Hi Ana, a lot of the small electronics shops and college labs that buy from our catalogue now own a little six-axis arm, and they keep asking for a soldering head to bolt on. I want one with its own solder feed, about 500 a year. It goes on the standard small flange (ISO 9409-1-50-4-M6: four M6 on a 50 mm circle, a 6 mm pin, a 31.5 mm recess). The arm lifts 3 kg, so keep the head under 1.6 kg without cables, and the tip no more than 250 mm below the flange.

It runs off our two bench stations. The heater station gives 29 V and 260 W, for a tip at up to 500 °C. The feed station has a two-phase stepper driver, 24 V and 1 A a phase. Solder is 1.0 mm flux-cored wire, at up to 80 mm/s. Customers hate solder balls on the board, so deal with the spitting. The station must know to half a millimetre whether wire is really moving. Tip to earth stays under 2 ohms.

Boards are never flat. The tip should press with 3 to 10 N over 4 mm of height error, plumb or leant 45 degrees, and the solder must still land on it. If somebody teaches a bad point, the arm pushes 150 N before it stops, and that shouldn't wreck the head. Users change tips themselves with a hex key, and the new tip should come back within 0.2 mm. Build cost should be around €900, with no more than €20,000 in tooling. How you make it is up to you.

# The design

## What the numbers ask for

Three cases size the head:

- **Working:** 3 to 10 N at the tip, over 4 mm, from plumb to 45° of lean.
- **Bad point:** 150 N up the iron, through every part between tip and flange.
- **Heat:** 260 W at 29 V is 9.0 A, which must reach a tip that users can pull out.

## Where feeder and iron go

| Choice | Option | Result |
|---|---|---|
| Feeder | above the iron | 22 adapter + 79 feeder + 168 iron = 269 mm: over 250 |
| | **beside the iron** | tip 216 mm below the flange |
| Iron | straight, plug on top | plug and boot reach over 215 mm above the tip; the adapter's underside is at 194 |
| | **L-shaped, plug sideways** | 168 mm high |
| What floats | iron alone | about 2.4 N of weight, under the 3 N wanted, and the solder loses its aim |
| | **iron and feeder together** | 10.4 N, and the nozzle moves with the tip |
| Case | moulded | takes much of the tooling money |
| | **folded sheet** | no tool of its own |

## Letting the tip give

The adapter's tongue hangs behind the iron and carries a 9 mm ball guide with 6 mm of travel. Feeder, iron, plate and carriage weigh about 1.06 kg, or 10.4 N. That alone breaks the 10 N limit, so a tension spring takes some of it. At 2.7 N and 16° off the vertical, it lifts 2.6 N.

- Plumb, on the lower stop: 10.4 − 2.6 = 7.8 N.
- Plumb, 6 mm up: the spring relaxes by about 0.6 N, which gives 8.4 N.
- Leant 45°: 10.4 × cos 45° − 2.6 = 4.8 N.

The spring's 10% tolerance widens this to 4.5 to 8.6 N. Two more holes for the lower spring post give lighter settings.

## The 150 N push

A 4 mm pin in a slot stops the slide both ways. It is loaded 11.6 mm from its plate: 150 × 11.6 / 6.28 mm³ = 277 MPa. That calls for a hardened dowel, which yields above 1,000 MPa, not a soft one. The tongue is weakest at its upper counterbored screw holes: 150 × 45.5 / 142 mm³ = 48 MPa, easy for 6061-T6, which yields at 240 MPa or more. The carriage sees 150 × 37.6 = 5.6 N m, to be confirmed against the supplier's moment rating.

## Keeping the heat in the tip

The cartridge has a copper core in an iron shell, which solder dissolves far more slowly. A stainless sleeve, 7.4 mm across with a 0.3 mm wall, joins it to the cool end over 25 mm of free length. It passes 16 W/m K × 6.7 mm² × 400 K / 25 mm = 1.7 W; a 1 mm wall would pass 5 W. Insulator and leads bring the total to about 3 W. At full power the leads' own 0.1 ohm adds 9² × 0.1 = 8 W. The price is a sleeve that is weak sideways.

A flange on the cartridge is clamped between a plastic nose nut and a steel bush. It sets the tip's height and takes the push. A step centres it with 0.04 mm of play, and a pin in one of three holes sets the chisel's direction. Three sprung leaves carry supply, return and earth. The thermocouple lies in series with the heater, so three contacts are enough.

## Feeding wire without solder balls

Flux spits when it boils inside closed wire. A thin toothed blade therefore slits the wire 0.4 mm deep while a grooved wheel backs it. Both wheels are geared together.

The wire moves 36.1 mm a turn, so 99.9 mm/s needs 166 rpm. Solder wire crushes at about 0.785 mm² × 30 MPa = 24 N, and at 5.75 mm radius that is 0.14 N m. The motor gives 0.3 N m running; the rest is for slitting, which needs a test. It drives the wheels one to one through a pinion, so the cassette lifts out for cleaning while the motor stays, once the wire is out and the outlet guide below it is drawn down.

Above the cassette the wire turns a 12.6 mm roller with a slotted disc. At 120 counts a turn, each count is 0.33 mm.

The nozzle hangs on a 4 mm rod in a slit clamp. An eccentric swings it 3.4° each way, about 1.4 mm at the pipe's end, for fine aim.

## What the main pieces are made of, at 500 a year

| Pieces | Material | Process | What it asks of the shape |
|---|---|---|---|
| Adapter, slide parts, mount plate, collar, cassette, blocks, bracket | aluminium 6061-T6 | milled, anodised | prismatic; paired bearing seats cut in one set-up |
| Chassis, motor housing | stainless 304 | laser, folded | bare metal keeps the earth path; chassis fits are milled after folding |
| Cover | steel DC01, nickel plated | laser, folded | open notches |
| Nose bush, shafts | stainless 303 | turned | the bush's seats in one chucking; the shafts' journals ground |
| Rod head, adjuster plate, nozzle link | stainless 303 | milled | the link's clamp slit cut last |
| Pinion, gears | steel C45 | hobbed | the pinion's hub below the tooth roots |
| Piercing and backing wheels | tool steel O1 | turned, hardened, ground | plain bores |
| Barrel, nose nut, contact block | PPS-GF40 | turned, milled, broached | from rod, no mould |
| Elbow halves | PPS-GF40 | moulded | 1° draft, parted on the centre plane |
| Contacts | phosphor bronze, gold plated | cut and formed from strip | constant width |
| Tip shell | steel C10C | cold-extruded, milled, plated | plain cup |
| Outlet guide | acetal | turned | drilled from both ends |

The cost aim keeps tools to the elbow, the contacts and the tip shell, which also sells as a spare.

## Bought in

The ball guide, NEMA 17 motor, six 4 × 8 × 3 mm flanged bearings, heater, light fork, connectors, O-ring, dowels and screws are bought.

## Two cables, leaving opposite ways

The heater cable leaves to the right on a 10 A plug. The feeder cable leaves to the left on nine poles: four for the motor, four for the sensor and one for earth. A spring wire earths the motor shaft. Both cables loop up outside the arm, and they also tug on the slide.

## Putting it together and opening it again

The adapter goes on the arm alone, because the feeder later covers one of its screws. The finished head then goes on two dowels and four M4 screws from behind. The motor housing is plugged in while it stands 60 mm off, then closed.

For service, the cover slides off after one turn of two screws. A tip change means loosening one lock screw with a 2 mm hex key and taking off the nose nut by hand; an O-ring keeps the cartridge from dropping.

## Check against the brief

| Target | Verdict |
|---|---|
| Arm flange | met: four M6 on a 50 mm circle, a 6 mm pin, and a 31.46 mm spigot for the 31.5 mm recess |
| Under 1.6 kg | open: 1.4 kg by estimate, which leaves about 0.2 kg for the breakaway, whose weight isn't known yet |
| Tip within 250 mm | met: 216 mm as set, 234 mm with the iron at its lowest |
| 3 to 10 N over 4 mm, to 45° | 4.5 to 8.6 N along the iron over 6 mm of slide travel, by calculation; guide friction and cable pull to be tested. Leant 45°, 4 mm of height takes 4 / cos 45° = 5.7 mm of slide. With 5 mm it would take up only 5 × cos 45° = 3.5 mm of height, so the stop pin's slot gives 6 mm. **Missed in one direction:** the head leans 45° away from the nozzle, but towards it the nozzle link touches the board at about 7°. A cure means a new, steeper nozzle; is it enough for the buyer if the arm turns the head so that it always leans away? |
| Solder lands on the tip | met as set: the wire's line meets the tip about 1.2 mm above its end, and the nozzle rides with the iron. With the iron at its lowest, 18 mm down, the nozzle's 82 mm rod still fills its clamp, where 78 mm would leave only about 2 mm in it; the clear tube and the liner then have to be about 18 mm longer |
| 150 N push | stop pin and tongue hold along the iron; guide rating and the collar's grip on the warm plastic barrel to be tested. **Missed when leant:** the sleeve bends at about 205 MPa × 11.4 mm³ / 58 mm = 40 N sideways, the cartridge's 5.5 mm neck already at 205 MPa × 11.8 mm³ / 78.5 mm = 31 N, and 45° gives 106 N. The cartridge is then lost. A sprung breakaway between tongue and slide base must let go well below 31 N sideways at the tip, as 304 loses about a quarter of its yield strength by 100 °C, and stop the arm; its weight, price, signal lead and return to place have to be worked out |
| 1.0 mm wire at 80 mm/s | 99.9 mm/s at 166 rpm; slitting torque to be tested |
| Wire sensed to 0.5 mm | 0.33 mm a count; roller slip to be tested |
| No solder balls | to be tested |
| 260 W, 500 °C | 9.0 A on 10 A plugs; whether the tip reaches 500 °C, and the handle temperature then, to be tested |
| Under 2 ohms to earth | to be tested |
| New tip within 0.2 mm | to be tested: the seat repeats, but the brazed stem must be straight |
| €900, €20,000 tooling | not costed: the parts and the tools for elbow, contacts and tip shell must be priced before release; served by folded sheet, catalogue parts and few tools |

Other trade-offs I accept:

- The mount plate has only 0.5 mm of wall beside its screw heads.
- The upper cover screw stops 0.4 mm from the sensor's spindle if it is run home with the cover off.
- The nozzle sits low: plumb, its link clears the work by 2.7 mm, the pipe's end by 1.6 mm and the liner by 1.2 mm.
- The iron shell's life depends on a sound braze.

Open points, which the model below doesn't show yet:

- Breakaway: holds up release.
- Lean towards the nozzle: release waits for the buyer's answer.

design.py (build123d, millimetres) builds the pieces and their assembly, and ends with product, the parts list, where each made piece names the folder of its shop programs. Its other words: bodies: what moves as one, the first standing still; joins: how the copies of a body hold; joints: a tree, each at 0 in the pose drawn; after: joints that move first; holds_by: the pair that keeps a setting, or hand, or load; stops: copies that meet at the end of a range; loops: pins that close a linkage; couples: gears, screws, belts and cables; springs: their two ends; cables: drawn only; order: each copy with the way it comes from, and how far; show: about six seconds of the product at work; stands: false if it is held, hung or bolted down; mounted: what a wall, door or bench holds; comes_out: pulls right out; along: threaded on before the wire is fixed; bends: pressed aside as the other moves; part_of: the larger machine; yearly: how many are made in a year; spec: the ratings, loads, sizes and flows of such a product; turn: leaves its place by turning; drives: what moves each axis; tools: tool points with their payload. Part 1 of 3:

FILE: design.py
"""Robotic soldering head: flange adapter, height slide, piercing wire feeder, nozzle and L-shaped cartridge iron."""

from math import acos, asin, atan2, cos, degrees, hypot, pi, radians, sin, sqrt, tan

from build123d import *


# ---------------------------------------------------------------- standard sizes and fits
PITCH = {2: 0.4, 2.5: 0.45, 3: 0.5, 4: 0.7, 6: 1}
CLEARANCE = {2: 2.2, 2.5: 2.9, 3: 3.4, 4: 4.5, 6: 6.6}
COUNTERBORE = {3: 6.4, 4: 8, 6: 11}
NARROW_COUNTERBORE = 6  # M3, DIN 74 form K, for screws that stand close to an edge
CAP_HEAD = {2.5: (4.5, 2), 3: (5.5, 2.5), 4: (7, 3), 6: (10, 5)}  # diameter, key
PAN_HEAD = {2: (4, 1.6), 2.5: (5, 2.1), 3: (5.6, 2.4)}  # diameter, height
M2_NUT, M3_NUT = (4, 1.6), (5.5, 2.4)  # across flats, height
SUNK_HEAD_D, SUNK_HOLE_D = 4.7, 2.7  # ISO 7046 M2.5
SUNK_DEEP = (SUNK_HEAD_D - SUNK_HOLE_D) / 2
WASHER_T, SMALL_WASHER_T, SPRING_WASHER_T, LOCK_WASHER_T = 0.5, 0.3, 0.4, 1
CLINCH_D = 4.2  # shank of self-clinching nuts and standoffs, M2.5 and M3
LEAD, PRESS, SLIP = 0.3, 0.03, 0.04  # lead-in chamfer; what a shaft is over or under its bore
REAM_UNDER, REAM_OVER = 0.02, 0.03  # holes that hold or pass a bought pin
BEARING_BORE, BEARING_D, BEARING_W, BEARING_FLANGE_D, BEARING_FLANGE_T, BEARING_SHOULDER_D = 4, 8, 3, 9.2, 0.6, 5.2  # MF84ZZ
BEARING_SEAT, JOURNAL = BEARING_D + 0.02, BEARING_BORE + 0.006  # a seat for retaining compound; a ground k5 journal
SLIDING_SEAT = BEARING_D + 0.01  # H7, for an outer ring that lifts out by hand
GRIND = 0.1  # stock on a diameter that is ground

# ---------------------------------------------------------------- flange adapter, ISO 9409-1-50-4-M6
FLANGE_Z = 216
FLANGE_D, BOLT_CIRCLE, SPIGOT_D, SPIGOT_H, FLANGE_PIN_D, FLANGE_PIN_DEEP = 63, 50, 31.5, 4, 6, 7
ADAPTER_T, ADAPTER_SUNK = 22, 8
TONGUE_Y, TONGUE_T, TONGUE_W = 42, 8, 28
SHOULDER_DROP, SHOULDER_R, NECK_R = 29.5, 7, 6.5
TONGUE_DROP = 90
BASE_SCREW_DROP, BASE_SCREW_GRID, BASE_SCREW_SUNK = 68, (18, 28), 4.5
FLANGE_BOLTS = [(BOLT_CIRCLE / 2 * cos(radians(a)), BOLT_CIRCLE / 2 * sin(radians(a))) for a in (45, 135, 225, 315)]

# ---------------------------------------------------------------- height slide; heights count from the middle of the mount plate
MOUNT_Z, MOUNT_Y = FLANGE_Z - 89, 14
MOUNT_W, MOUNT_L, MOUNT_T, MOUNT_R, MOUNT_CORNER = 32, 70, 5, 2, 2
MOUNT_SCREWS, MOUNT_SUNK = [(-12.5, 31), (12.5, -31)], 3
MOUNT_PINS = [(-x, y) for x, y in MOUNT_SCREWS]
PIN_D = 3
STROKE = 6  # leant 45 degrees, this takes up 4.2 mm of height
RAIL_W, RAIL_H, RAIL_L, RAIL_PITCH, RAIL_AT, RAIL_GRIP = 9, 6.5, 50, 20, 3, 3  # MGN9 rail
CARRIAGE_W, CARRIAGE_L, GUIDE_H, CARRIAGE_GRID, CARRIAGE_TAPPED = 20, 39.9, 10, (15, 16), 3  # MGN9H carriage
RAIL_GROOVE_W = RAIL_W + 0.2
CARRIAGE_AT = RAIL_AT - 2.5  # keeps a wall between a carriage screw's head and the first hole for the spring post
BASE_W, BASE_SPAN, BASE_T, RAIL_SEAT = 26, (-37, 47), 7, 6
SLIDE_T, SLIDE_SUNK = TONGUE_Y - RAIL_SEAT - GUIDE_H - MOUNT_T - MOUNT_Y, 3.5
LEDGE_T, LEDGE_H = 3.5, 10  # ledge that carries the feeder
FEEDER_SCREWS, FEEDER_PINS, LEDGE_HOLE_H = (-25.5, 31.5), (-17, 23), 4  # a key reaches each screw past an end of the rail
STOP_D, STOP_AT, STOP_SLOT_W, STOP_SLOT_DEEP = 4, -31, 4.4, 4
SPRING_X, POST_L, POST_GROOVE, POST_GROOVE_D = 21.5, 15, 13, 2
UPPER_POST, LOWER_POST = 43, -13
POST_HOLES, POST_TAPPED = [LOWER_POST - 6 * k for k in range(3)], 9  # each lower hole takes 0.6 N off the tip
# The spring is close-wound with 0.9 N of initial tension, and gauged to 2.7 N +-10% at its fitted length. It lifts 2.6 N of the carrier's 10.4 N,
BALANCE_D, BALANCE_WIRE, BALANCE_COILS, BALANCE_FREE = 5, 0.5, 70, 43.5
POST_SPAN = (TONGUE_Y - BASE_T / 2 - MOUNT_Y - MOUNT_T - SLIDE_T / 2, UPPER_POST - LOWER_POST)
HOOK_REACH = POST_GROOVE_D / 2 + BALANCE_WIRE
BALANCE_L = hypot(*POST_SPAN) + 2 * HOOK_REACH

# ---------------------------------------------------------------- iron; heights count from the tip
TIP_Z = FLANGE_Z - 216
TIP_END_D, TIP_CONE_D, TIP_CONE_L, TIP_D, TIP_L, TIP_EDGE, CHISEL_ANGLE = 5.2, 8.8, 11.5, 9.6, 25, 2, 18
TUBE_D, NECK_D, TUBE_TAPER = 7.4, 5.5, (64, 70)
TIP_HOLLOW = [(1.5, 0.6), (7.2, 9.5), (8.2, 12.7), (8.2, TIP_L)]  # diameter, height: leaves 0.45 of iron on the chisel faces
SLEEVE_WALL, SHANK_TOP, BRAZE_PLAY = 0.3, 33, 0.05  # the thin sleeve is the heat break
SLEEVE_BORE = TUBE_D - 2 * SLEEVE_WALL
TUBE_BORE, TUBE_SPAN, CORE_SEAT_D = 4, (58, 118), 4.2
HEATER_D, HEATER_SPAN = 3.8, (11, 31)
CORE_SPIGOT_L, RING_L, RING_GAP, HEATER_LEAD_D, LEAD_HOLE_D, LEAD_HOLES = 4, 5, 1.5, 1.1, 1.2, (0.85, -0.85)
LEAD_SLOT_W, LEAD_SLOT_FLOOR, LEAD_SLOT = 1.5, 0.25, (1.2, 4.8)  # where a lead rises to its ring, from the ring's lower edge
RING_Z = [TUBE_SPAN[1] + RING_GAP + k * (RING_L + RING_GAP) for k in (0, 1)]
CARTRIDGE_TOP = RING_Z[1] + RING_L
NUT_D, NUT_SPAN, NUT_R = 21.5, (74, 87.2), 1.5
NUT_FLOOR, NUT_HOLE = 78.5, 10  # the nut goes on over the tip
NUT_THREAD, BARREL_THREAD, FINE_PITCH = 18, 12, 1  # M18 x 1 and M12 x 1
LOCK_SCREW_R, LOCK_SCREW_TURN, LOCK_SCREW_L = 7.2, 200, 5
STOP_FLANGE_D, STOP_FLANGE_T, CENTRING_L = 15.8, 2, 2.5  # the cartridge's flange, which the nut clamps on the bush
INDEX_R, INDEX_PIN_D, INDEX_HOLE_D, INDEX_PIN_DEEP, INDEX_TURNS = 6, 2, 2.1, 4.3, (0, 120, 240)  # sets the chisel in steps of 60 degrees
CHISEL_TURN = 30
BUSH_D, BUSH_RING = 20, (87.5, 89.5)
BUSH_SPAN, BUSH_BORE, RELIEF_W, PILOT_L = (NUT_FLOOR + STOP_FLANGE_T, 100), 5.7, 2, 1.5  # the bush ends clear of the live leaves' hooks
CENTRING_D, CENTRING_DEEP = 8, CENTRING_L + 0.3
SEAL_CORD, SEAL_SEAT_D, SEAL_GROOVE = 1.5, 8, (84.5, 86.5)  # a closed groove keeps the O-ring when the cartridge is pulled
SEAL_LEAD_L, SEAL_LEAD_ANGLE, SEAL_LEAD_R = 0.9, 20, 1  # ISO 3601-2 lead-in on each open edge of the stem that passes the O-ring
SEAL_LEAD_D = NECK_D - 2 * SEAL_LEAD_L * tan(radians(SEAL_LEAD_ANGLE))
BARREL_D, BARREL_BORE, BARREL_SPAN = 15, 11, (BUSH_RING[1], 139)
BARREL_GROOVE, GROOVE_D, BARREL_TAPPED = (134.5, 136.5), 13.6, 13.5
ELBOW_KEY_W, ELBOW_KEY_ROOT, ELBOW_KEY_R = 3.5, 132.5, 1  # two slots in the barrel's end take the elbow's keys
BLOCK_SPAN, BLOCK_BORE, KEYWAY_W, KEYWAY_R = (103, 141), 5.7, 3.5, 3.9  # contact block
LEAF_T, LEAF_W, LEAF_R, LEAF_TAB, LEAF_RUN, LEAF_PRELOAD = 0.4, 3.1, 0.8, 0.45, 11, 0.35  # 3 N a leaf
KEEPER_D, KEEPER_L = 6.8, 2
LEAF_OFFSET = 7  # from the middle of the block to the outer contact points
LEAF_NIB_RUN, LEAF_NIB_ANGLE = 1.8, 20  # a leaf touches with a short nib, so a passing ring never joins two leaves
CONTACT_TURNS = (0, 120, 240)
ELBOW_Z, ELBOW_D, ELBOW_LEG, ELBOW_TAPER, ELBOW_END_D = 152.5, 19, 20.5, 3, 17.4
ELBOW_RING_D, ELBOW_RING, ELBOW_CORNER = 21, (19.5, 25.5), 3.5
EAR_D, EAR_H, EARS = 7, 3, [(13.7, 12), (13.7, -12), (-11.7, -10.5)]
LABEL_SPAN, LABEL_TURN, LABEL_DEEP = (-0.5, 9.5), 52, 0.35  # flat for the rating label
SOCKET_GROOVE, DRAFT, PEG_HOLE_D, PEG_H = (20, 22), 1, 3, 1.7
ELBOW_BORE, ELBOW_GAP = BARREL_D - SLIP, 0.2  # the halves stand apart, so that their screws (0.1 N m) clamp barrel and socket
COLLAR_Z, COLLAR_H, COLLAR_FRONT, COLLAR_CORNER, COLLAR_SLIT = 109, 10, 16, 8, 1
COLLAR_SCREW_Y, COLLAR_SCREW_SEAT = -11, 5
FOOT_T, FOOT_L, FOOT_SCREW_X, FOOT_SCREW_H, FOOT_SLOT_W, IRON_SETTING = 3.5, 27, 10.5, 16, 4.4, (-5, 0.5)
FOOT_SCREW_AT = TIP_Z + COLLAR_Z + FOOT_SCREW_H - MOUNT_Z

# ---------------------------------------------------------------- feeder; x from the wire, y from the lower edge, z out of the chassis
WIRE_X, DECK_Y, FEEDER_Z = -57, 15, FLANGE_Z - 128.5
WIRE_D, WIRE_H, WIRE_HOLE_D = 1, DECK_Y, 1.3
CHASSIS_X, CHASSIS_L, CHASSIS_T = (-13.5, 38.5), 76, 2
CHASSIS_WALLS, DISC_NOTCH, DISC_NOTCH_FROM = (19, 21), (53, CHASSIS_L), 11
DOWEL_TRAVEL = 0.4  # of each pair of dowels, one stands in a reamed hole and one in a slot that points at it
SKIN_T, SKIN_PLAY, CORNER_GAP = 1, 0.6, 0.2
CASE_W, CASE_L = CHASSIS_X[1] - CHASSIS_X[0] + 2 * SKIN_T + SKIN_PLAY, CHASSIS_L + 2 * SKIN_T + SKIN_PLAY
CASE_MID = (CHASSIS_X[0] - SKIN_T + CASE_W / 2, CHASSIS_L / 2)
COVER_H, COVER_LAP, COVER_SCREWS, COVER_SCREW_Z = 27, (10, 3.5), (15, CHASSIS_L - 15), -7.2
HOUSING_H, HOUSING_SCREWS, HOUSING_SCREW_Z, HOUSING_HOLE_D = 45, (6, 47), -14.5, 3.5
SOCKET_AT, SOCKET_D, SOCKET_FLATS = (62, -28), 16, 14.8  # M16 x 1 panel socket
MODULE, TEETH, BACKLASH = 0.5, 25, 0.05
MESH = MODULE * TEETH
WHEEL_Y = 36.5
WHEELS = [(MESH / 2, WHEEL_Y), (-MESH / 2, WHEEL_Y)]
MOTOR_DROP = 10
MOTOR = (MESH / 2 + sqrt(MESH**2 - MOTOR_DROP**2), WHEEL_Y - MOTOR_DROP)
MOTOR_W, MOTOR_GRID, MOTOR_PILOT_D, MOTOR_SHAFT_D, MOTOR_SHAFT_L, MOTOR_FLAT = 42.3, 31, 22, 5, 24, 2  # NEMA 17
MOTOR_L, MOTOR_TAPPED = 40, 4.5
MOTOR_SCREWS = [(MOTOR[0] + s * MOTOR_GRID / 2, MOTOR[1] + s * MOTOR_GRID / 2) for s in (-1, 1)]
PINION_Z, PINION_W, PINION_HUB_D, PINION_L, PINION_SCREW_H = 4.5, 5, 10.4, 11, 8
PINION_TURN = 7 * 360 / TEETH - 2 * degrees(asin(MOTOR_DROP / MESH))
GEAR_Z, GEAR_W, SEAT_D, SHAFT_COLLAR_D, END_PLAY = 5, 4, 5, 6.5, 0.1
WHEEL_W, WHEEL_HUB_D, BACKING_D = 6, 9.5, 12.6  # the groove holds the wire past its middle, and the blade clears its rim
BLADE_D, BLADE_T, BLADE_EDGE, BLADE_TEETH, GULLET_D, GULLET_DEEP = 12.3, 0.8, 0.06, 20, 2, 0.5  # ground to a V of 30 degrees
CASSETTE_X, CASSETTE_Y, CASSETTE_H, LID_T, LID_CORNER = (-12.5, 14), (22, 52), 22, 2.5, 9
FRAME_FLOOR, FRAME_CHANNEL, PINION_ROOM, FRAME_WALL_END = 3.5, 15, 8.8, 5
FRAME_FEET, FRAME_FOOT_W, FOOT_HOLE_D = [(-7.3, 17), (19, 47.5)], 9, CLINCH_D + 0.3
FRAME_PINS, FRAME_PIN_D, FRAME_PIN_DEEP = [(-4, 25), (-1, 48.5)], 2.5, 4.5
PILOT_RELIEF_D, PILOT_RELIEF = MOTOR_PILOT_D + 1, 0.5  # the frame stands on the chassis, clear of the motor's pilot
ENTRY_X, ENTRY_Y, LID_GAP = 5.5, 47, 0.5
LID_SCREWS, WINDOW_D, WINDOW_STEP = [(-9, 25.5), (10.3, 48.3)], 6.2, 5
LID_PEGS, LID_PEG_D, LID_PEG_H = [(-4.8, 25.5), (7.5, 45.8)], 2, 2
BLOCK_T, BLOCK_H, OUTLET_W, INLET_W = 6, 22, 16, 20
OUTLET_SCREWS, OUTLET_PINS, INLET_SCREWS, INLET_PINS = (0,), (-4.2, 4.2), (-3.5, 3.5), (-7.5, 7.5)
LOWER_SCREW_Y = 2.5  # the heads of the outlet and rod blocks' screws clear the motor
GUIDE_D, GUIDE_WAIST_D, GUIDE_FLANGE_D, GUIDE_FLANGE_T, GUIDE_NECK = 8, 7, 10, 3, (6.5, 9)
GUIDE_WAIST, GUIDE_HOLE_D, GUIDE_BORE, GUIDE_BORE_L = (1.25, 4.75), 1.4, 2.3, 26.9
GUIDE_NOSE_D, GUIDE_NOSE_Y, GUIDE_THREAD, GUIDE_TAIL = 5, 32.2, 6, -10.7
GUIDE_FLATS, GUIDE_FLATS_SPAN = 7, (11, 17)  # a spanner holds the guide here while the fitting is tightened
FITTING_D, FITTING_TOP, FITTING_BODY_L, FITTING_CONE_L, FITTING_NECK_D, FITTING_L = 9.5, -4.5, 6, 2.5, 5, 11.5
HOSE_D, LINER_D, LINER_BORE = 4, 2, 1.2
HOSE_SEAT, HOSE_PITCH, LINER_WAY_D, FLARE_D, FLARE_T = 3.2, 0.5, 2.2, 3.6, 0.4
FITTING_ROOM = FITTING_TOP - GUIDE_TAIL + FLARE_T
FERRULE_D, FERRULE_FLANGE_D, FERRULE_NOSE_Y = 7, 9, 65.5
SUPPLY_SEAT, SUPPLY_TAPPED = 6, 5  # M4 x 0.5
ROLLER_Y, ROLLER_D, ROLLER_HUB_D, ROLLER_W, TYRE_SQUEEZE = 60.5, 12.6, 10, 5, 0.1
ROLLER_X = (ROLLER_D + WIRE_D) / 2 - TYRE_SQUEEZE
BRACKET_X, BRACKET_W, BRACKET_H, BRACKET_WALL, BRACKET_TOP, BRACKET_SCREWS = (-12.7, 26.5), 12, 9.2, 2.5, 20.5, (3, 14)
BRACKET_PINS = [(8, 3.5), (23, -3.5)]
YOKE_X, YOKE_W, YOKE_Z, YOKE_GAP, YOKE_BACK = (3, 18), 8, (-5.7, 4.5), 5.4, 4.5
PLUNGER_D, PLUNGER_L, PLUNGER_STOP_D, PINCH_LIFT = 5.5, 14.5, 6.4, 1.5
STUD_ROOT_D, STUD_RELIEF = 2.3, 1.3
PINCH_D, PINCH_WIRE, PINCH_COILS, PINCH_FREE = 8, 0.6, 3, 10
PINCH_L = BRACKET_X[1] - BRACKET_WALL - YOKE_X[1]
# The fork's two beams lie three quarters of a slot's pitch apart: 120 counts a turn, one for each 0.33 mm of wire, with its direction.
DISC_D, DISC_T, DISC_Z, DISC_SLOTS, DISC_SLOT_W, DISC_SLOT_R = 12, 0.3, -12.75, 30, 0.5, 4.4
SENSOR_HOLE_D, SPACER_D, SENSOR_TAPPED, TYRE_BORE = 6.2, 5.6, 4.5, ROLLER_HUB_D - 0.2
STANDOFF_L, FOOT_BUSH_L = 8, 5
BOARD_SIZE, BOARD_T, BOARD_MID, BOARD_HOLES = (38, 24), 1.6, (15.75, 62), [(11, -8), (-15, 8)]
STANDOFFS = [(BOARD_MID[0] - x, BOARD_MID[1] + y) for x, y in BOARD_HOLES]
FORK_AT, HARNESS_HEADER_AT, MOTOR_HEADER_AT = (16.2, ROLLER_Y - BOARD_MID[1]), (-3, 0), (-12, -5)
HARNESS_POLES = 9
WIPER_D, WIPER_SCREW, WIPER_CORNER, WIPER_R, WIPER_EYE_R, WIPER_EYE = 0.6, (29, 30.5), (23.5, 11), 1.5, 1.9, 280
ROD_D, ROD_X, ROD_H, ROD_L, ROD_SPIGOT_D, ROD_SPIGOT_L = 4, 30, 6.5, 82, 3, 4.5  # fills its clamp with the iron at its lowest, too
ROD_BLOCK_X, ROD_BLOCK_H, ROD_BLOCK_SCREWS, ROD_CLAMP_X, ROD_SLIT, ROD_SLIT_END = (17.5, 37), 12, (20.5, 32.5), 25.3, 0.8, 35

# ---------------------------------------------------------------- nozzle holder; from the lower end of the rod
ROD_END_Z = FLANGE_Z - 186.3
HEAD_X, HEAD_L, HEAD_T = (-3, 12), 13.5, 5
ADJUSTER_W, ADJUSTER_L, ADJUSTER_T, ADJUSTER_R, ADJUSTER_PIVOT = 16.5, 14.5, 3.5, 4.5, (0.7, -10)
CAM_AT, CAM_D, CAM_SHANK_D, CAM_THROW, CAM_KEY = (7.2, -4.7), 6, 3, 0.5, 2
CAM_TURN = degrees(atan2(CAM_AT[1] - ADJUSTER_PIVOT[1], CAM_AT[0] - ADJUSTER_PIVOT[0]))
CLIP_GROOVE_D, CLIP_T = 2.3, 0.6  # DIN 6799
LINK_PIVOT, LINK_TURN, LINK_W, LINK_Z, LINK_L, LINK_SCREW = (8, -11.2), -15, 6.4, (-2.5, 3.1), 16, (-1.8, -6.8)
LINK_SLIT, LINK_SLIT_END, LINK_SLIT_Z, LINK_EYE_Z, LINK_EYE_END = 0.5, -3, 0.75, 2.1, -3.4
PIPE_D, PIPE_DROP, PIPE_END, PIPE_LEGS, PIPE_R, PIPE_BEND, LINER_OUT = 3, 12.5, 13, (19, 14), 25, 33, 3.5
WIRE_END_L, WIRE_TRAVEL = 5.5, (-20, 3.4)
FEED_PER_DEGREE = pi * (MESH - WIRE_D) / 360

UP, DOWN, LEFT, RIGHT, NORTH, SOUTH = (0, 0, 1), (0, 0, -1), (-1, 0, 0), (1, 0, 0), (0, 1, 0), (0, -1, 0)
STANDING = (Align.CENTER, Align.CENTER, Align.MIN)
CUT = Mode.SUBTRACT


# ---------------------------------------------------------------- features
def grid(size, middle=(0, 0)):
    return [(middle[0] + i * size[0] / 2, middle[1] + j * size[1] / 2) for i in (-1, 1) for j in (-1, 1)]


def about(middle, width):
    return middle - width / 2, middle + width / 2


def block(x, y, z, mode=Mode.ADD):
    """A box between two values on each axis."""
    with Locations((x[0], y[0], z[0])):
        Box(x[1] - x[0], y[1] - y[0], z[1] - z[0], align=Align.MIN, mode=mode)


def boss(at, way, d, length, mode=Mode.ADD):
    with Locations(Plane(at, z_dir=way)):
        Cylinder(d / 2, length, align=STANDING, mode=mode)


def cone(at, way, d0, d1, length, mode=Mode.ADD):
    with Locations(Plane(at, z_dir=way)):
        Cone(d0 / 2, d1 / 2, length, align=STANDING, mode=mode)


def turned(*steps, mode=Mode.ADD):
    """A body of revolution about z through (diameter, z) steps."""
    points = [(0, 0, steps[0][1]), *[(d / 2, 0, z) for d, z in steps], (0, 0, steps[-1][1])]
    revolve(Face(Wire.make_polygon(points)), Axis.Z, mode=mode)


def through_bore(d, z0, z1, lead=LEAD):
    turned((d + 2 * lead, z0), (d, z0 + lead), (d, z1 - lead), (d + 2 * lead, z1), mode=CUT)


def hexagon(across, z0, z1, mode=Mode.ADD):
    r = across / sqrt(3)
    extrude(Face(Wire.make_polygon([(r * cos(k * pi / 3), r * sin(k * pi / 3), z0) for k in range(6)])), z1 - z0, UP, mode=mode)


def hole(at, way, d, depth, lead=0):
    boss(at, way, d, depth, CUT)
    if lead:
        cone(at, way, d + 2 * lead, d, lead, CUT)


def tapped(at, way, m, depth):
    """A blind thread, with its core hole two pitches deeper."""
    hole(at, way, m, depth)
    hole(at, way, m - PITCH[m], depth + 2 * PITCH[m])


def dowel_hole(at, way, d, depth):
    """A blind reamed hole, with its pilot hole a little deeper."""
    hole(at, way, d - REAM_UNDER, depth, LEAD)
    hole(at, way, d - 0.2, depth + 0.8)


def counterbored(at, way, m, depth, sunk):
    hole(at, way, CLEARANCE[m], depth)
    hole(at, way, COUNTERBORE[m], sunk)


def fold(t, turn, reach, span, depth, wide=None):
    """A wall bent down from the sheet under z = 0 at an inside radius of t; wide widens it below the bend to close a corner."""
    spin = Rot(0, 0, turn)
    edge = Face(Wire.make_polygon([(reach - 2 * t, y, z) for y, z in ((span[0], 0), (span[1], 0), (span[1], -t), (span[0], -t))]))
    revolve(spin * edge, Axis((reach - 2 * t, 0, -2 * t), NORTH).located(spin), 90)
    with Locations(spin):
        block((reach - t, reach), span, (-depth, -2 * t))
        if wide:
            block((reach - t, reach), about(0, wide), (-depth, -2.5 * t))


def tray(left, right, ends):
    """The folded box that cover and motor housing share, with the depths of its walls."""
    flat_w, flat_l = about(0, CASE_W - 4 * SKIN_T), about(0, CASE_L - 4 * SKIN_T)
    block(flat_w, flat_l, (-SKIN_T, 0))
    for turn, depth in ((0, right), (180, left)):
        fold(SKIN_T, turn, CASE_W / 2, flat_l, depth, CASE_L)
    for turn in (90, 270):
        fold(SKIN_T, turn, CASE_L / 2, flat_w, ends, CASE_W - 2 * (SKIN_T + CORNER_GAP))


def gear_outline():
    """Involute teeth, 20 degrees, one tooth on +x."""
    pitch_r, pressure = MESH / 2, radians(20)
    base_r, root_r, tip_r = pitch_r * cos(pressure), pitch_r - 1.25 * MODULE, pitch_r + MODULE
    half_at_base = (pi * MODULE / 2 - BACKLASH) / MESH + tan(pressure) - pressure
    radii = [base_r + (tip_r - base_r) * (k / 4) ** 1.5 for k in range(5)]
    flank = [(r, half_at_base - tan(acos(base_r / r)) + acos(base_r / r)) for r in radii]
    edges, step = [], 2 * pi / TEETH
    for k in range(TEETH):
        point = lambda r, a: Vector(r * cos(k * step + a), r * sin(k * step + a))
        rising, falling = [point(r, -a) for r, a in flank], [point(r, a) for r, a in flank[::-1]]
        edges += [Edge.make_line(point(root_r, -half_at_base), rising[0]), Edge.make_spline(rising),
                  Edge.make_three_point_arc(rising[-1], point(tip_r, 0), falling[0]),
                  Edge.make_spline(falling), Edge.make_line(falling[-1], point(root_r, half_at_base)),
                  Edge.make_three_point_arc(point(root_r, half_at_base), point(root_r, step / 2), point(root_r, step - half_at_base))]
    return Face(Wire(edges))


# ---------------------------------------------------------------- adapter and slide
def make_flange_adapter():
    half, back = FLANGE_D / 2, TONGUE_Y + TONGUE_T
    with BuildPart() as p:
        with BuildSketch():
            with BuildLine():
                Polyline((half, 0), (half, back), (-half, back), (-half, 0))
                ThreePointArc((-half, 0), (0, -half), (half, 0))
            make_face()
        extrude(amount=-ADAPTER_T)
        with BuildSketch(Plane.XZ.offset(-back)) as tongue:
            Rectangle(FLANGE_D, SHOULDER_DROP, align=(Align.CENTER, Align.MAX))
            Rectangle(TONGUE_W, TONGUE_DROP, align=(Align.CENTER, Align.MAX))
            fillet([v for v in tongue.vertices() if abs(v.Y + SHOULDER_DROP) < 0.1 and abs(v.X) > half - 0.1], SHOULDER_R)
            fillet([v for v in tongue.vertices() if abs(v.Y + SHOULDER_DROP) < 0.1 and abs(v.X) < TONGUE_W / 2 + 0.1], NECK_R)
            fillet(tongue.vertices().group_by(Axis.Y)[0], MOUNT_R)
        extrude(amount=TONGUE_T)
        turned((SPIGOT_D - SLIP, 0), (SPIGOT_D - SLIP, SPIGOT_H - LEAD), (SPIGOT_D - SLIP - 2 * LEAD, SPIGOT_H))
        for x, y in FLANGE_BOLTS:
            counterbored((x, y, -ADAPTER_T), UP, 6, ADAPTER_T, ADAPTER_SUNK)
        dowel_hole((0, BOLT_CIRCLE / 2, 0), DOWN, FLANGE_PIN_D, FLANGE_PIN_DEEP)
        for x, z in grid(BASE_SCREW_GRID, (0, -BASE_SCREW_DROP)):
            counterbored((x, back, z), SOUTH, 4, TONGUE_T, BASE_SCREW_SUNK)
        for x in about(0, BASE_SCREW_GRID[0]):
            hole((x, back, -BASE_SCREW_DROP), SOUTH, PIN_D + REAM_OVER, TONGUE_T)
    return p.part


BASE_SCREW_AT = FLANGE_Z - BASE_SCREW_DROP - MOUNT_Z
RAIL_SCREWS = [RAIL_AT + k * RAIL_PITCH for k in (-1, 0, 1)]


def make_slide_base():
    with BuildPart() as p:
        with BuildSketch():
            with Locations((0, sum(BASE_SPAN) / 2)):
                RectangleRounded(BASE_W, BASE_SPAN[1] - BASE_SPAN[0], 1)
        extrude(amount=BASE_T)
        block(about(0, RAIL_GROOVE_W), BASE_SPAN, (RAIL_SEAT, BASE_T), CUT)
        with BuildSketch(Plane.XY.offset(RAIL_SEAT)):
            with Locations((0, STOP_AT + STROKE / 2)):
                SlotOverall(STOP_D + STROKE, STOP_SLOT_W, rotation=90)
        extrude(amount=-STOP_SLOT_DEEP, mode=CUT)
        for y in RAIL_SCREWS:
            hole((0, y, 0), UP, 3, BASE_T)
        for x, y in grid(BASE_SCREW_GRID, (0, BASE_SCREW_AT)):
            hole((x, y, 0), UP, 4, BASE_T)
        for x in about(0, BASE_SCREW_GRID[0]):
            hole((x, BASE_SCREW_AT, 0), UP, PIN_D - REAM_UNDER, BASE_T, LEAD)
        tapped((BASE_W / 2, UPPER_POST, BASE_T / 2), LEFT, 3, 6)
    return p.part


LEDGE_X = WIRE_X + CHASSIS_X[1]


def make_slide_plate():
    with BuildPart() as p:
        block((LEDGE_X, MOUNT_W / 2), about(0, MOUNT_L), (0, SLIDE_T))
        chamfer(p.edges().filter_by(Axis.Z).group_by(Axis.X)[-1], MOUNT_CORNER)
        block((LEDGE_X, LEDGE_X + LEDGE_T), about(0, MOUNT_L), (-LEDGE_H, 0))
        for x, y in grid(CARRIAGE_GRID, (0, CARRIAGE_AT)):
            counterbored((x, y, SLIDE_T), DOWN, 3, SLIDE_T, SLIDE_SUNK)
        for x, y in MOUNT_SCREWS:
            hole((x, y, SLIDE_T), DOWN, 3, SLIDE_T)
        for x, y in MOUNT_PINS:
            hole((x, y, SLIDE_T), DOWN, PIN_D - REAM_UNDER, SLIDE_T, LEAD)
        hole((0, STOP_AT, SLIDE_T), DOWN, STOP_D - REAM_UNDER, SLIDE_T, LEAD)
        for y in FEEDER_SCREWS:
            hole((LEDGE_X, y, -LEDGE_HOLE_H), RIGHT, CLEARANCE[3], LEDGE_T)
        for y in FEEDER_PINS:
            hole((LEDGE_X, y, -LEDGE_HOLE_H), RIGHT, PIN_D - REAM_UNDER, LEDGE_T, LEAD)
        for y in POST_HOLES:
            tapped((MOUNT_W / 2, y, SLIDE_T / 2), LEFT, 3, POST_TAPPED)
    return p.part


def make_mount_plate():
    with BuildPart() as p:
        with BuildSketch() as outline:
            Rectangle(MOUNT_W, MOUNT_L)
            chamfer(outline.vertices(), MOUNT_CORNER)
        extrude(amount=MOUNT_T)
        for x, y in MOUNT_SCREWS:
            hole((x, y, MOUNT_T), DOWN, CLEARANCE[3], MOUNT_T)
            hole((x, y, MOUNT_T), DOWN, NARROW_COUNTERBORE, MOUNT_SUNK)
        for x, y in MOUNT_PINS:
            hole((x, y, 0), UP, PIN_D + REAM_OVER, MOUNT_T, LEAD)
            hole((x, y, MOUNT_T), DOWN, PIN_D + REAM_OVER, MOUNT_T, LEAD)
        for x in (-FOOT_SCREW_X, FOOT_SCREW_X):
            hole((x, FOOT_SCREW_AT, 0), UP, 4, MOUNT_T)
    return p.part


def make_tube(outside, bore, length):
    """Springs, washers and plain sleeves."""
    with BuildPart() as p:
        with BuildSketch():
            Circle(outside / 2)
            Circle(bore / 2, mode=CUT)
        extrude(amount=length)
    return p.part


def make_balance_spring():
    loop = BALANCE_D - BALANCE_WIRE
    with BuildPart() as p:
        with BuildSketch(Plane.XY.offset(0.75 * loop)):
            Circle(BALANCE_D / 2)
            Circle(BALANCE_D / 2 - BALANCE_WIRE, mode=CUT)
        extrude(amount=BALANCE_L - 1.5 * loop)
        with Locations((0, 0, BALANCE_D / 2), (0, 0, BALANCE_L - BALANCE_D / 2)):
            Torus(loop / 2, BALANCE_WIRE / 2, rotation=(90, 0, 0))
    return p.part


# ---------------------------------------------------------------- iron
def make_collar():
    half = MOUNT_W / 2
    with BuildPart() as p:
        with BuildSketch():
            with BuildLine():
                Polyline((half, -COLLAR_CORNER), (half, MOUNT_Y), (-half, MOUNT_Y), (-half, -COLLAR_CORNER))
                ThreePointArc((-half, -COLLAR_CORNER), (0, -COLLAR_FRONT), (half, -COLLAR_CORNER))
            make_face()
        extrude(amount=COLLAR_H)
        with BuildSketch(Plane.XZ.offset(-MOUNT_Y)) as foot:
            Rectangle(MOUNT_W, FOOT_L, align=(Align.CENTER, Align.MIN))
            fillet(foot.vertices().group_by(Axis.Y)[-1], MOUNT_R)
            with Locations([(x, FOOT_SCREW_H - sum(IRON_SETTING) / 2) for x in (-FOOT_SCREW_X, FOOT_SCREW_X)]):
                SlotOverall(IRON_SETTING[1] - IRON_SETTING[0] + 4, FOOT_SLOT_W, rotation=90, mode=CUT)
        extrude(amount=FOOT_T)
        hole((0, 0, 0), UP, BARREL_D, COLLAR_H, LEAD)
        block(about(0, COLLAR_SLIT), (-COLLAR_FRONT, 0), (0, COLLAR_H), CUT)
        hole((half, COLLAR_SCREW_Y, COLLAR_H / 2), LEFT, CLEARANCE[3], half)
        hole((half, COLLAR_SCREW_Y, COLLAR_H / 2), LEFT, NARROW_COUNTERBORE, half - COLLAR_SCREW_SEAT)
        hole((0, COLLAR_SCREW_Y, COLLAR_H / 2), LEFT, 3, half)
    return p.part


def make_barrel():
    (z0, z1), d = BARREL_SPAN, BARREL_D - SLIP
    with BuildPart() as p:
        turned((d - 2 * LEAD, z0), (d, z0 + LEAD), (d, BARREL_GROOVE[0]), (GROOVE_D, BARREL_GROOVE[0]),
               (GROOVE_D, BARREL_GROOVE[1]), (d, BARREL_GROOVE[1]), (d, z1))
        hole((0, 0, z1), DOWN, BARREL_BORE, z1 - z0, LEAD)
        hole((0, 0, z0), UP, BARREL_THREAD, BARREL_TAPPED)
        with BuildSketch(Plane.XZ):
            with Locations((0, z1)):
                RectangleRounded(ELBOW_KEY_W, 2 * (z1 - ELBOW_KEY_ROOT), ELBOW_KEY_R)
        extrude(amount=BARREL_D, both=True, mode=CUT)
    return p.part


def make_nose_bush():
    (z0, z1), (ring0, ring1) = BUSH_SPAN, BUSH_RING
    nut_root, barrel_root = NUT_THREAD - 1.4, BARREL_THREAD - 1.4
    with BuildPart() as p:
        turned((nut_root, z0), (NUT_THREAD, z0 + 0.7), (NUT_THREAD, ring0 - RELIEF_W),
               (nut_root, ring0 - RELIEF_W), (nut_root, ring0), (BUSH_D, ring0), (BUSH_D, ring1), (barrel_root, ring1), (barrel_root, ring1 + RELIEF_W),
               (BARREL_THREAD, ring1 + RELIEF_W), (BARREL_THREAD, z1 - 0.7), (barrel_root, z1))
        hole((0, 0, z0), UP, CENTRING_D, CENTRING_DEEP, LEAD)
        hole((0, 0, z0 + CENTRING_DEEP), UP, BUSH_BORE, z1 - z0, LEAD)
        turned(*[(SEAL_SEAT_D, z) for z in SEAL_GROOVE], mode=CUT)
        hole((INDEX_R, 0, z0), UP, INDEX_PIN_D - REAM_UNDER, INDEX_PIN_DEEP)
    return p.part


def make_nose_nut():
    z0, z1 = NUT_SPAN
    with BuildPart() as p:
        turned((NUT_D, z0), (NUT_D, z1))
        fillet(p.edges().group_by(Axis.Z)[0], NUT_R)
        hole((0, 0, z1), DOWN, NUT_THREAD, z1 - NUT_FLOOR - 1.5 * FINE_PITCH)
        hole((0, 0, z1), DOWN, NUT_THREAD - FINE_PITCH, z1 - NUT_FLOOR)
        hole((0, 0, z0), UP, NUT_HOLE, z1 - z0, LEAD)
        hole((LOCK_SCREW_R, 0, z0), UP, 2.5, NUT_FLOOR - z0)
    return p.part


def make_contact_block():
    """Slides into the barrel up to its head, whose two flats lie between the elbow's keys; it carries none of the tip's load."""
    (z0, z1), d = BLOCK_SPAN, BARREL_BORE - SLIP
    with BuildPart() as p:
        turned((d - 2 * LEAD, z0), (d, z0 + LEAD), (d, BARREL_SPAN[1]), (ELBOW_BORE, BARREL_SPAN[1]), (ELBOW_BORE, z1))
        block(about(0, BARREL_D), about(0, BARREL_BORE), BLOCK_SPAN, Mode.INTERSECT)
        hole((0, 0, z0), UP, BLOCK_BORE, z1 - z0)
        hole((0, 0, z0), UP, KEEPER_D, KEEPER_L)
        hole((0, 0, z1), DOWN, KEEPER_D, KEEPER_L)
        for turn in CONTACT_TURNS:
            with Locations(Rot(0, 0, turn)):
                block((0, KEYWAY_R), about(0, KEYWAY_W), BLOCK_SPAN, CUT)
    return p.part


def make_contact_keeper():
    """A ring in each end of the block, which keeps the leaves in their ways while the cartridge is out."""
    with BuildPart() as p:
        turned((KEEPER_D - SLIP, 0), (KEEPER_D - SLIP, KEEPER_L))
        hole((0, 0, 0), UP, BLOCK_BORE, KEEPER_L, LEAD)
    return p.part


def contact_path(offset):
    """Corners of a leaf contact's middle line: a hook over each end of the block, and a bow whose nib presses on the cartridge."""
    r = LEAF_R + LEAF_T / 2
    floor, end = KEYWAY_R - LEAF_T / 2, (BLOCK_SPAN[1] - BLOCK_SPAN[0]) / 2 + r
    rounding = r / cos(radians(LEAF_NIB_ANGLE)) - r
    crest, tab = NECK_D / 2 - LEAF_PRELOAD + LEAF_T / 2 - rounding, floor + r + LEAF_TAB
    shoulder = crest + LEAF_NIB_RUN * tan(radians(LEAF_NIB_ANGLE))
    nib = [(shoulder, offset - LEAF_NIB_RUN), (crest, offset), (shoulder, offset + LEAF_NIB_RUN)]
    return [(tab, -end), (floor, -end), (floor, offset - LEAF_RUN), *nib, (floor, offset + LEAF_RUN), (floor, end), (tab, end)]


def make_contact(offset):
    path = contact_path(offset)
    with BuildPart() as p:
        with BuildLine():
            FilletPolyline(*path, radius=LEAF_R + LEAF_T / 2)
        with BuildSketch(Plane(path[0], x_dir=UP, z_dir=LEFT)):
            Rectangle(LEAF_W, LEAF_T)
        sweep()
    return p.part


def make_outer_contact():
    return make_contact(LEAF_OFFSET)


def make_middle_contact():
    return make_contact(0)


def mitred(d, leg, arm):
    """Two round legs that meet in a mitre."""
    upright = Solid.make_cylinder(d / 2, leg + d, Plane((0, -leg, 0), x_dir=LEFT, z_dir=NORTH))
    level = Solid.make_cylinder(d / 2, arm + d, Plane((arm, 0, 0), x_dir=NORTH, z_dir=LEFT))
    mitre = Plane((0, 0, 0), z_dir=(1, 1, 0))
    return upright.split(mitre, Keep.BOTTOM) + level.split(mitre, Keep.TOP)


def make_front_elbow():
    r, lean, reach = ELBOW_D / 2, tan(radians(DRAFT)), 40

    def drafted(plane, a, b):
        """A slab from a to b along the plane's x that narrows away from the parting face."""
        side = Face(Wire.make_polygon([(a, 0), (b, 0), (b - lean * reach, reach), (a + lean * reach, reach)]))
        return Solid.extrude(plane.offset(-reach) * side, plane.z_dir * 2 * reach)

    def rib(at, way, width):
        """A ring inside the shell, with sloping flanks, that stands in a groove."""
        plane, root, crest = Plane(at, x_dir=way, z_dir=UP), ELBOW_BORE / 2, GROOVE_D / 2 + 0.1
        side = Face(Wire.make_polygon([(0, root + 0.5), (0, root), (0.1, crest), (width - 0.1, crest), (width, root), (width, root + 0.5)]))
        revolve(plane * side, Axis(at, way))

    with BuildPart() as p:
        add(mitred(ELBOW_D, ELBOW_LEG - ELBOW_TAPER, ELBOW_RING[0]))
        cone((0, -ELBOW_LEG, 0), NORTH, ELBOW_END_D, ELBOW_D, ELBOW_TAPER)
        cone((ELBOW_RING[0], 0, 0), RIGHT, ELBOW_D, ELBOW_RING_D, LEAD)
        boss((ELBOW_RING[1], 0, 0), LEFT, ELBOW_RING_D, ELBOW_RING[1] - ELBOW_RING[0] - LEAD)
        for x, y in EARS:
            with BuildSketch():
                with Locations((x, y / 2) if x > 0 else (x / 2, y)):
                    SlotCenterToCenter(abs(y) if x > 0 else abs(x), EAR_D, rotation=90 if x > 0 else 0)
            extrude(amount=EAR_H)
            hole((x, y, 0), UP, CLEARANCE[2], EAR_H)
        with Locations(Rot(-LABEL_TURN, 0, 0)):
            block(LABEL_SPAN, about(0, r), (r - LABEL_DEEP, r + 1), CUT)
        add(mitred(ELBOW_BORE, reach, reach), mode=CUT)
        rib((0, BARREL_GROOVE[0] - ELBOW_Z + 0.05, 0), NORTH, BARREL_GROOVE[1] - BARREL_GROOVE[0] - 0.1)
        rib((0, BLOCK_SPAN[1] - ELBOW_Z, 0), NORTH, 1.4)
        rib((SOCKET_GROOVE[0] + 0.05, 0, 0), RIGHT, SOCKET_GROOVE[1] - SOCKET_GROOVE[0] - 0.1)
        with BuildSketch(Plane.XY.offset(BARREL_BORE / 2 + 0.1)):  # a key through the barrel's wall and a peg in the socket
            with Locations((0, ELBOW_KEY_ROOT + 0.15 - ELBOW_Z)):
                RectangleRounded(ELBOW_KEY_W - 0.12, BLOCK_SPAN[1] + ELBOW_KEY_R - ELBOW_KEY_ROOT, ELBOW_KEY_R, align=(Align.CENTER, Align.MIN))
        extrude(amount=(BARREL_D - BARREL_BORE) / 2 + 0.2, taper=-DRAFT)
        cone((sum(SOCKET_GROOVE) / 2, 0, BARREL_D / 2 - PEG_H), UP, PEG_HOLE_D - 0.2, PEG_HOLE_D - 0.1, PEG_H + 0.5)
        add(drafted(Plane.XZ, -reach, ELBOW_RING[1]), mode=Mode.INTERSECT)
        add(drafted(Plane.YZ, -ELBOW_LEG, reach), mode=Mode.INTERSECT)
        middle = r - ELBOW_CORNER + 0.1
        corner = Solid.make_box(r, r, r, Plane((-middle - r, middle, 0)))
        add(corner - Solid.make_cone(ELBOW_CORNER, ELBOW_CORNER - r * lean, r, Plane((-middle, middle, 0))), mode=CUT)
        split(bisect_by=Plane.XY.offset(ELBOW_GAP / 2))
    return p.part


def make_rear_elbow():
    front_half = make_front_elbow()
    with BuildPart() as p:
        add(front_half)
        mirror(about=Plane.XY, mode=Mode.REPLACE)
        with BuildSketch(Plane.XY.offset(-EAR_H)):  # pockets for the nuts
            with Locations(EARS):
                RegularPolygon((M2_NUT[0] + SLIP) / 2, 6, major_radius=False)
        extrude(amount=M2_NUT[1], mode=CUT)
    return p.part


TIP_OUTSIDE = [(TIP_END_D, 0), (TIP_CONE_D, TIP_CONE_L), (TIP_D, TIP_CONE_L), (TIP_D, TIP_L - 0.2), (TIP_D - 0.4, TIP_L)]


def make_tip():
    """The iron shell that keeps the solder off the copper core."""
    with BuildPart() as p:
        turned(*TIP_OUTSIDE)
        turned(*TIP_HOLLOW, mode=CUT)
        with BuildSketch(Plane.YZ):
            top = TIP_EDGE / 2 + TIP_CONE_L * tan(radians(CHISEL_ANGLE))
            Polygon((TIP_EDGE / 2, 0), (top, 0), (top, TIP_CONE_L), align=None)
            mirror(about=Plane.YZ)
        extrude(amount=TIP_D, both=True, mode=CUT)
    return p.part


def make_tip_core():
    shank = SLEEVE_BORE - BRAZE_PLAY
    with BuildPart() as p:
        turned(*[(d - BRAZE_PLAY, z) for d, z in TIP_HOLLOW], (shank, TIP_L), (shank, SHANK_TOP - LEAD), (shank - 2 * LEAD, SHANK_TOP))
        hole((0, 0, SHANK_TOP), DOWN, TUBE_BORE, SHANK_TOP - HEATER_SPAN[0], LEAD)
    return p.part


def make_cartridge_sleeve():
    return make_tube(TUBE_D, SLEEVE_BORE, TUBE_TAPER[0] - TIP_L)


def round_seal_lead(p, z):
    """Rounds the edge at that height, where a lead-in meets the stem."""
    fillet(p.edges().filter_by(GeomType.CIRCLE).filter_by_position(Axis.Z, z - 0.01, z + 0.01), SEAL_LEAD_R)

def make_cartridge_tube():
    """The cool end of the stem. Its flange sets the tip's height and direction, and the step above it centres it in the bush."""
    (z0, z1), spigot, centring, step = TUBE_SPAN, SLEEVE_BORE - BRAZE_PLAY, CENTRING_D - SLIP, BUSH_SPAN[0] + CENTRING_L
    with BuildPart() as p:
        turned((spigot - 2 * LEAD, z0), (spigot, z0 + LEAD), (spigot, TUBE_TAPER[0]), (TUBE_D, TUBE_TAPER[0]), (TUBE_D, TUBE_TAPER[0] + 0.5),
               (NECK_D, TUBE_TAPER[1]), (NECK_D, NUT_FLOOR), (STOP_FLANGE_D, NUT_FLOOR), (STOP_FLANGE_D, BUSH_SPAN[0]),
               (centring, BUSH_SPAN[0]), (centring, step - LEAD), (centring - 2 * LEAD, step), (NECK_D, step),
               (NECK_D, z1 - SEAL_LEAD_L), (SEAL_LEAD_D, z1))
        round_seal_lead(p, z1 - SEAL_LEAD_L)
        hole((0, 0, z0), UP, TUBE_BORE, z1 - z0)
        hole((0, 0, z1), DOWN, CORE_SEAT_D, CORE_SPIGOT_L + 0.5)
        for turn in INDEX_TURNS:
            hole((INDEX_R * cos(radians(turn)), INDEX_R * sin(radians(turn)), NUT_FLOOR), UP, INDEX_HOLE_D, STOP_FLANGE_T)
    return p.part


def make_terminal_core():
    top, z0 = TUBE_SPAN[1], TUBE_SPAN[1] - CORE_SPIGOT_L
    spigot, pin = CORE_SEAT_D - SLIP, TUBE_BORE - SLIP
    with BuildPart() as p:
        turned((spigot - 0.2, z0), (spigot, z0 + LEAD), (spigot, top), (SEAL_LEAD_D, top), (NECK_D, top + SEAL_LEAD_L), (NECK_D, RING_Z[0]),
               (pin, RING_Z[0]), (pin, CARTRIDGE_TOP - LEAD), (pin - 2 * LEAD, CARTRIDGE_TOP))
        round_seal_lead(p, top + SEAL_LEAD_L)
        for y, z, side in zip(LEAD_HOLES, RING_Z, (1, -1)):
            hole((0, y, z0), UP, LEAD_HOLE_D, z + LEAD_SLOT[0] - z0)
            with BuildSketch(Plane((0, side * LEAD_SLOT_FLOOR, z + sum(LEAD_SLOT) / 2), x_dir=UP, z_dir=(0, side, 0))):
                SlotCenterToCenter(LEAD_SLOT[1] - LEAD_SLOT[0], LEAD_SLOT_W)
            extrude(amount=NECK_D, mode=CUT)
    return p.part


def make_terminal_ring():
    with BuildPart() as p:
        turned((NECK_D, 0), (NECK_D, RING_L - SEAL_LEAD_L), (SEAL_LEAD_D, RING_L))
        round_seal_lead(p, RING_L - SEAL_LEAD_L)
        hole((0, 0, 0), UP, TUBE_BORE, RING_L)
    return p.part


def make_terminal_spacer():
    """Its lead-in faces the lower ring's, so that the O-ring climbs a slope as the cartridge is pulled, too."""
    with BuildPart() as p:
        turned((SEAL_LEAD_D, 0), (NECK_D, SEAL_LEAD_L), (NECK_D, RING_GAP))
        round_seal_lead(p, SEAL_LEAD_L)
        hole((0, 0, 0), UP, TUBE_BORE + 0.1, RING_GAP)
    return p.part


# ---------------------------------------------------------------- feeder case
def make_chassis():
    t, (x0, x1) = CHASSIS_T, CHASSIS_X
    with BuildPart() as p:
        block((x0 + 2 * t, x1 - 2 * t), (0, CHASSIS_L), (-t, 0))
        fold(t, 180, -x0, (-CHASSIS_L, 0), CHASSIS_WALLS[0])
        fold(t, 0, x1, (0, CHASSIS_L), CHASSIS_WALLS[1])
        block((x0, x0 + t), DISC_NOTCH, (-CHASSIS_WALLS[0], -DISC_NOTCH_FROM), CUT)
        for at, way, d, _ in CHASSIS_HOLES:
            hole(at, way, d, 1.5 * t)
        hole((*MOTOR, 0), DOWN, MOTOR_SEAT_D, t)
        for pairs, way, d in ((DECK_DOWELS, DOWN, FRAME_PIN_D + REAM_OVER), (WALL_DOWELS, LEFT, PIN_D + REAM_OVER)):
            for fixed, free in pairs:
                hole(fixed, way, d, t)
                with BuildSketch(Plane(free, x_dir=Vector(free) - Vector(fixed), z_dir=way)):
                    SlotCenterToCenter(DOWEL_TRAVEL, d)
                extrude(amount=t, mode=CUT)
    return p.part


BLOCK_SCREWS = [*[(x, LOWER_SCREW_Y) for x in (*OUTLET_SCREWS, *ROD_BLOCK_SCREWS)], *[(x, CHASSIS_L - BLOCK_T / 2) for x in INLET_SCREWS]]
GUIDE_PINS = [*[(x, BLOCK_T / 2) for x in OUTLET_PINS], *[(x, CHASSIS_L - BLOCK_T / 2) for x in INLET_PINS], *[(x, ROLLER_Y + y) for x, y in BRACKET_PINS]]
LEDGE_HOLE_Z = DECK_Y - MOUNT_Y - MOUNT_T - SLIDE_T - LEDGE_HOLE_H
MOTOR_SEAT_D = MOTOR_PILOT_D + REAM_OVER
DECK_DOWELS = [[(*at, 0) for at in pair] for pair in (FRAME_PINS, *zip(GUIDE_PINS[::2], GUIDE_PINS[1::2]))]  # hole, slot
WALL_DOWELS = [[(CHASSIS_X[1], MOUNT_Z + y - FEEDER_Z, LEDGE_HOLE_Z) for y in FEEDER_PINS]]
CHASSIS_HOLES = [  # place, direction, diameter, kind
    *[((*at, 0), DOWN, CLEARANCE[2.5], "plain") for at in BLOCK_SCREWS],
    *[((*at, 0), DOWN, CLEARANCE[3], "plain") for at in [*MOTOR_SCREWS, *[(x, ROLLER_Y) for x in BRACKET_SCREWS]]],
    *[((*at, 0), DOWN, CLINCH_D, "plain") for at in [*STANDOFFS, *FRAME_FEET]],
    ((*WIPER_SCREW, 0), DOWN, 3, "tapped"),
    ((-ROLLER_X, ROLLER_Y, 0), DOWN, SENSOR_HOLE_D, "plain"),
    *[((CHASSIS_X[0], y, COVER_SCREW_Z), RIGHT, 3, "tapped") for y in COVER_SCREWS],  # for short screws, which stop clear of the sensor's spindle
    *[((CHASSIS_X[0], y, HOUSING_SCREW_Z), RIGHT, CLINCH_D, "plain") for y in HOUSING_SCREWS],
    *[((CHASSIS_X[1], MOUNT_Z + y - FEEDER_Z, LEDGE_HOLE_Z), LEFT, 3, "tapped") for y in FEEDER_SCREWS],
]


def make_cover():
    with BuildPart() as p:
        tray(COVER_H + COVER_LAP[0], COVER_H + COVER_LAP[1], COVER_H)
        for side, x, h, d in ((-1, 0, WIRE_H, GUIDE_FLANGE_D), (-1, ROD_X, ROD_H, ROD_D), (1, 0, WIRE_H, FERRULE_FLANGE_D)):
            with BuildSketch(Plane.XZ.offset(-side * CASE_L / 2)):
                with Locations((x - CASE_MID[0], -COVER_H)):
                    SlotCenterToCenter(2 * h, d + 1, rotation=90)
            extrude(amount=SKIN_T, both=True, mode=CUT)
        with BuildSketch(Plane.YZ.offset(-CASE_W / 2)):
            with Locations([(y - CASE_MID[1], -COVER_H - COVER_LAP[0]) for y in COVER_SCREWS]):
                SlotCenterToCenter(2 * (COVER_LAP[0] + COVER_SCREW_Z), CLEARANCE[3], rotation=90)
        extrude(amount=SKIN_T, mode=CUT)
    return p.part


HOUSING_HOLES = [(CASE_W / 2, y - CASE_MID[1], -HOUSING_H - HOUSING_SCREW_Z) for y in HOUSING_SCREWS]


def make_motor_housing():
    with BuildPart() as p:
        tray(HOUSING_H - CHASSIS_WALLS[1] - 0.5, HOUSING_H - COVER_LAP[0] - 0.5, HOUSING_H)
        with BuildSketch(Plane.YZ.offset(CASE_W / 2)):
            with Locations((SOCKET_AT[0] - CASE_MID[1], -HOUSING_H - SOCKET_AT[1])):
                Circle(SOCKET_D / 2 + 0.15)
                Rectangle(2 * SOCKET_D, SOCKET_FLATS + 0.3, mode=Mode.INTERSECT)
        extrude(amount=-SKIN_T, mode=CUT)
        for at in HOUSING_HOLES:
            hole(at, LEFT, HOUSING_HOLE_D, SKIN_T, (SUNK_HEAD_D - HOUSING_HOLE_D) / 2)
    return p.part


# ---------------------------------------------------------------- drive and cassette
def make_pinion():
    with BuildPart() as p:
        extrude(gear_outline(), PINION_W, UP)
        turned((PINION_HUB_D, PINION_W), (PINION_HUB_D, PINION_L - LEAD), (PINION_HUB_D - 2 * LEAD, PINION_L))
        through_bore(MOTOR_SHAFT_D + 0.02, 0, PINION_L)
        hole((0, 0, PINION_SCREW_H), RIGHT, 3, PINION_HUB_D)
    return p.part


def make_gear():
    with BuildPart() as p:
        extrude(gear_outline(), GEAR_W, UP)
        through_bore(SEAT_D, 0, GEAR_W)
    return p.part


LID_Z = CASSETTE_H - LID_T
SHAFT_SHOULDERS = (FRAME_FLOOR + BEARING_FLANGE_T, LID_Z - BEARING_FLANGE_T - END_PLAY)


def make_wheel_shaft(stock=0):
    (low, high), d, seat = SHAFT_SHOULDERS, JOURNAL + stock, SEAT_D + PRESS
    z0, z1, wheel = low - BEARING_W, high + BEARING_W, WIRE_H - WHEEL_W / 2
    with BuildPart() as p:
        turned((d - 2 * LEAD, z0), (d, z0 + LEAD), (d, low), (seat - 0.2, low), (seat, low + LEAD), (seat, GEAR_Z + GEAR_W),
               (SHAFT_COLLAR_D, GEAR_Z + GEAR_W), (SHAFT_COLLAR_D, wheel), (seat, wheel), (seat, high - LEAD), (seat - 0.2, high),
               (d, high), (d, z1 - LEAD), (d - 2 * LEAD, z1))
    return p.part


def make_piercing_wheel(stock=0):
    root, edge = BLADE_T / 2 + stock, BLADE_EDGE / 2 + stock
    with BuildPart() as p:
        turned((WHEEL_HUB_D, -WHEEL_W / 2), (WHEEL_HUB_D, -root), (BLADE_D, -edge), (BLADE_D, edge), (WHEEL_HUB_D, root), (WHEEL_HUB_D, WHEEL_W / 2))
        with PolarLocations((BLADE_D + GULLET_D) / 2 - GULLET_DEEP, BLADE_TEETH, 180 / BLADE_TEETH):
            Cylinder(GULLET_D / 2, WHEEL_W, mode=CUT)
        through_bore(SEAT_D, *about(0, WHEEL_W))
    return p.part


def make_backing_wheel():
    with BuildPart() as p:
        Cylinder(BACKING_D / 2, WHEEL_W)
        with BuildSketch(Plane.XZ):
            SlotCenterPoint((MESH / 2 + WIRE_D, 0), (MESH / 2, 0), WIRE_D)
        revolve(axis=Axis.Z, mode=CUT)
        through_bore(SEAT_D, *about(0, WHEEL_W))
    return p.part
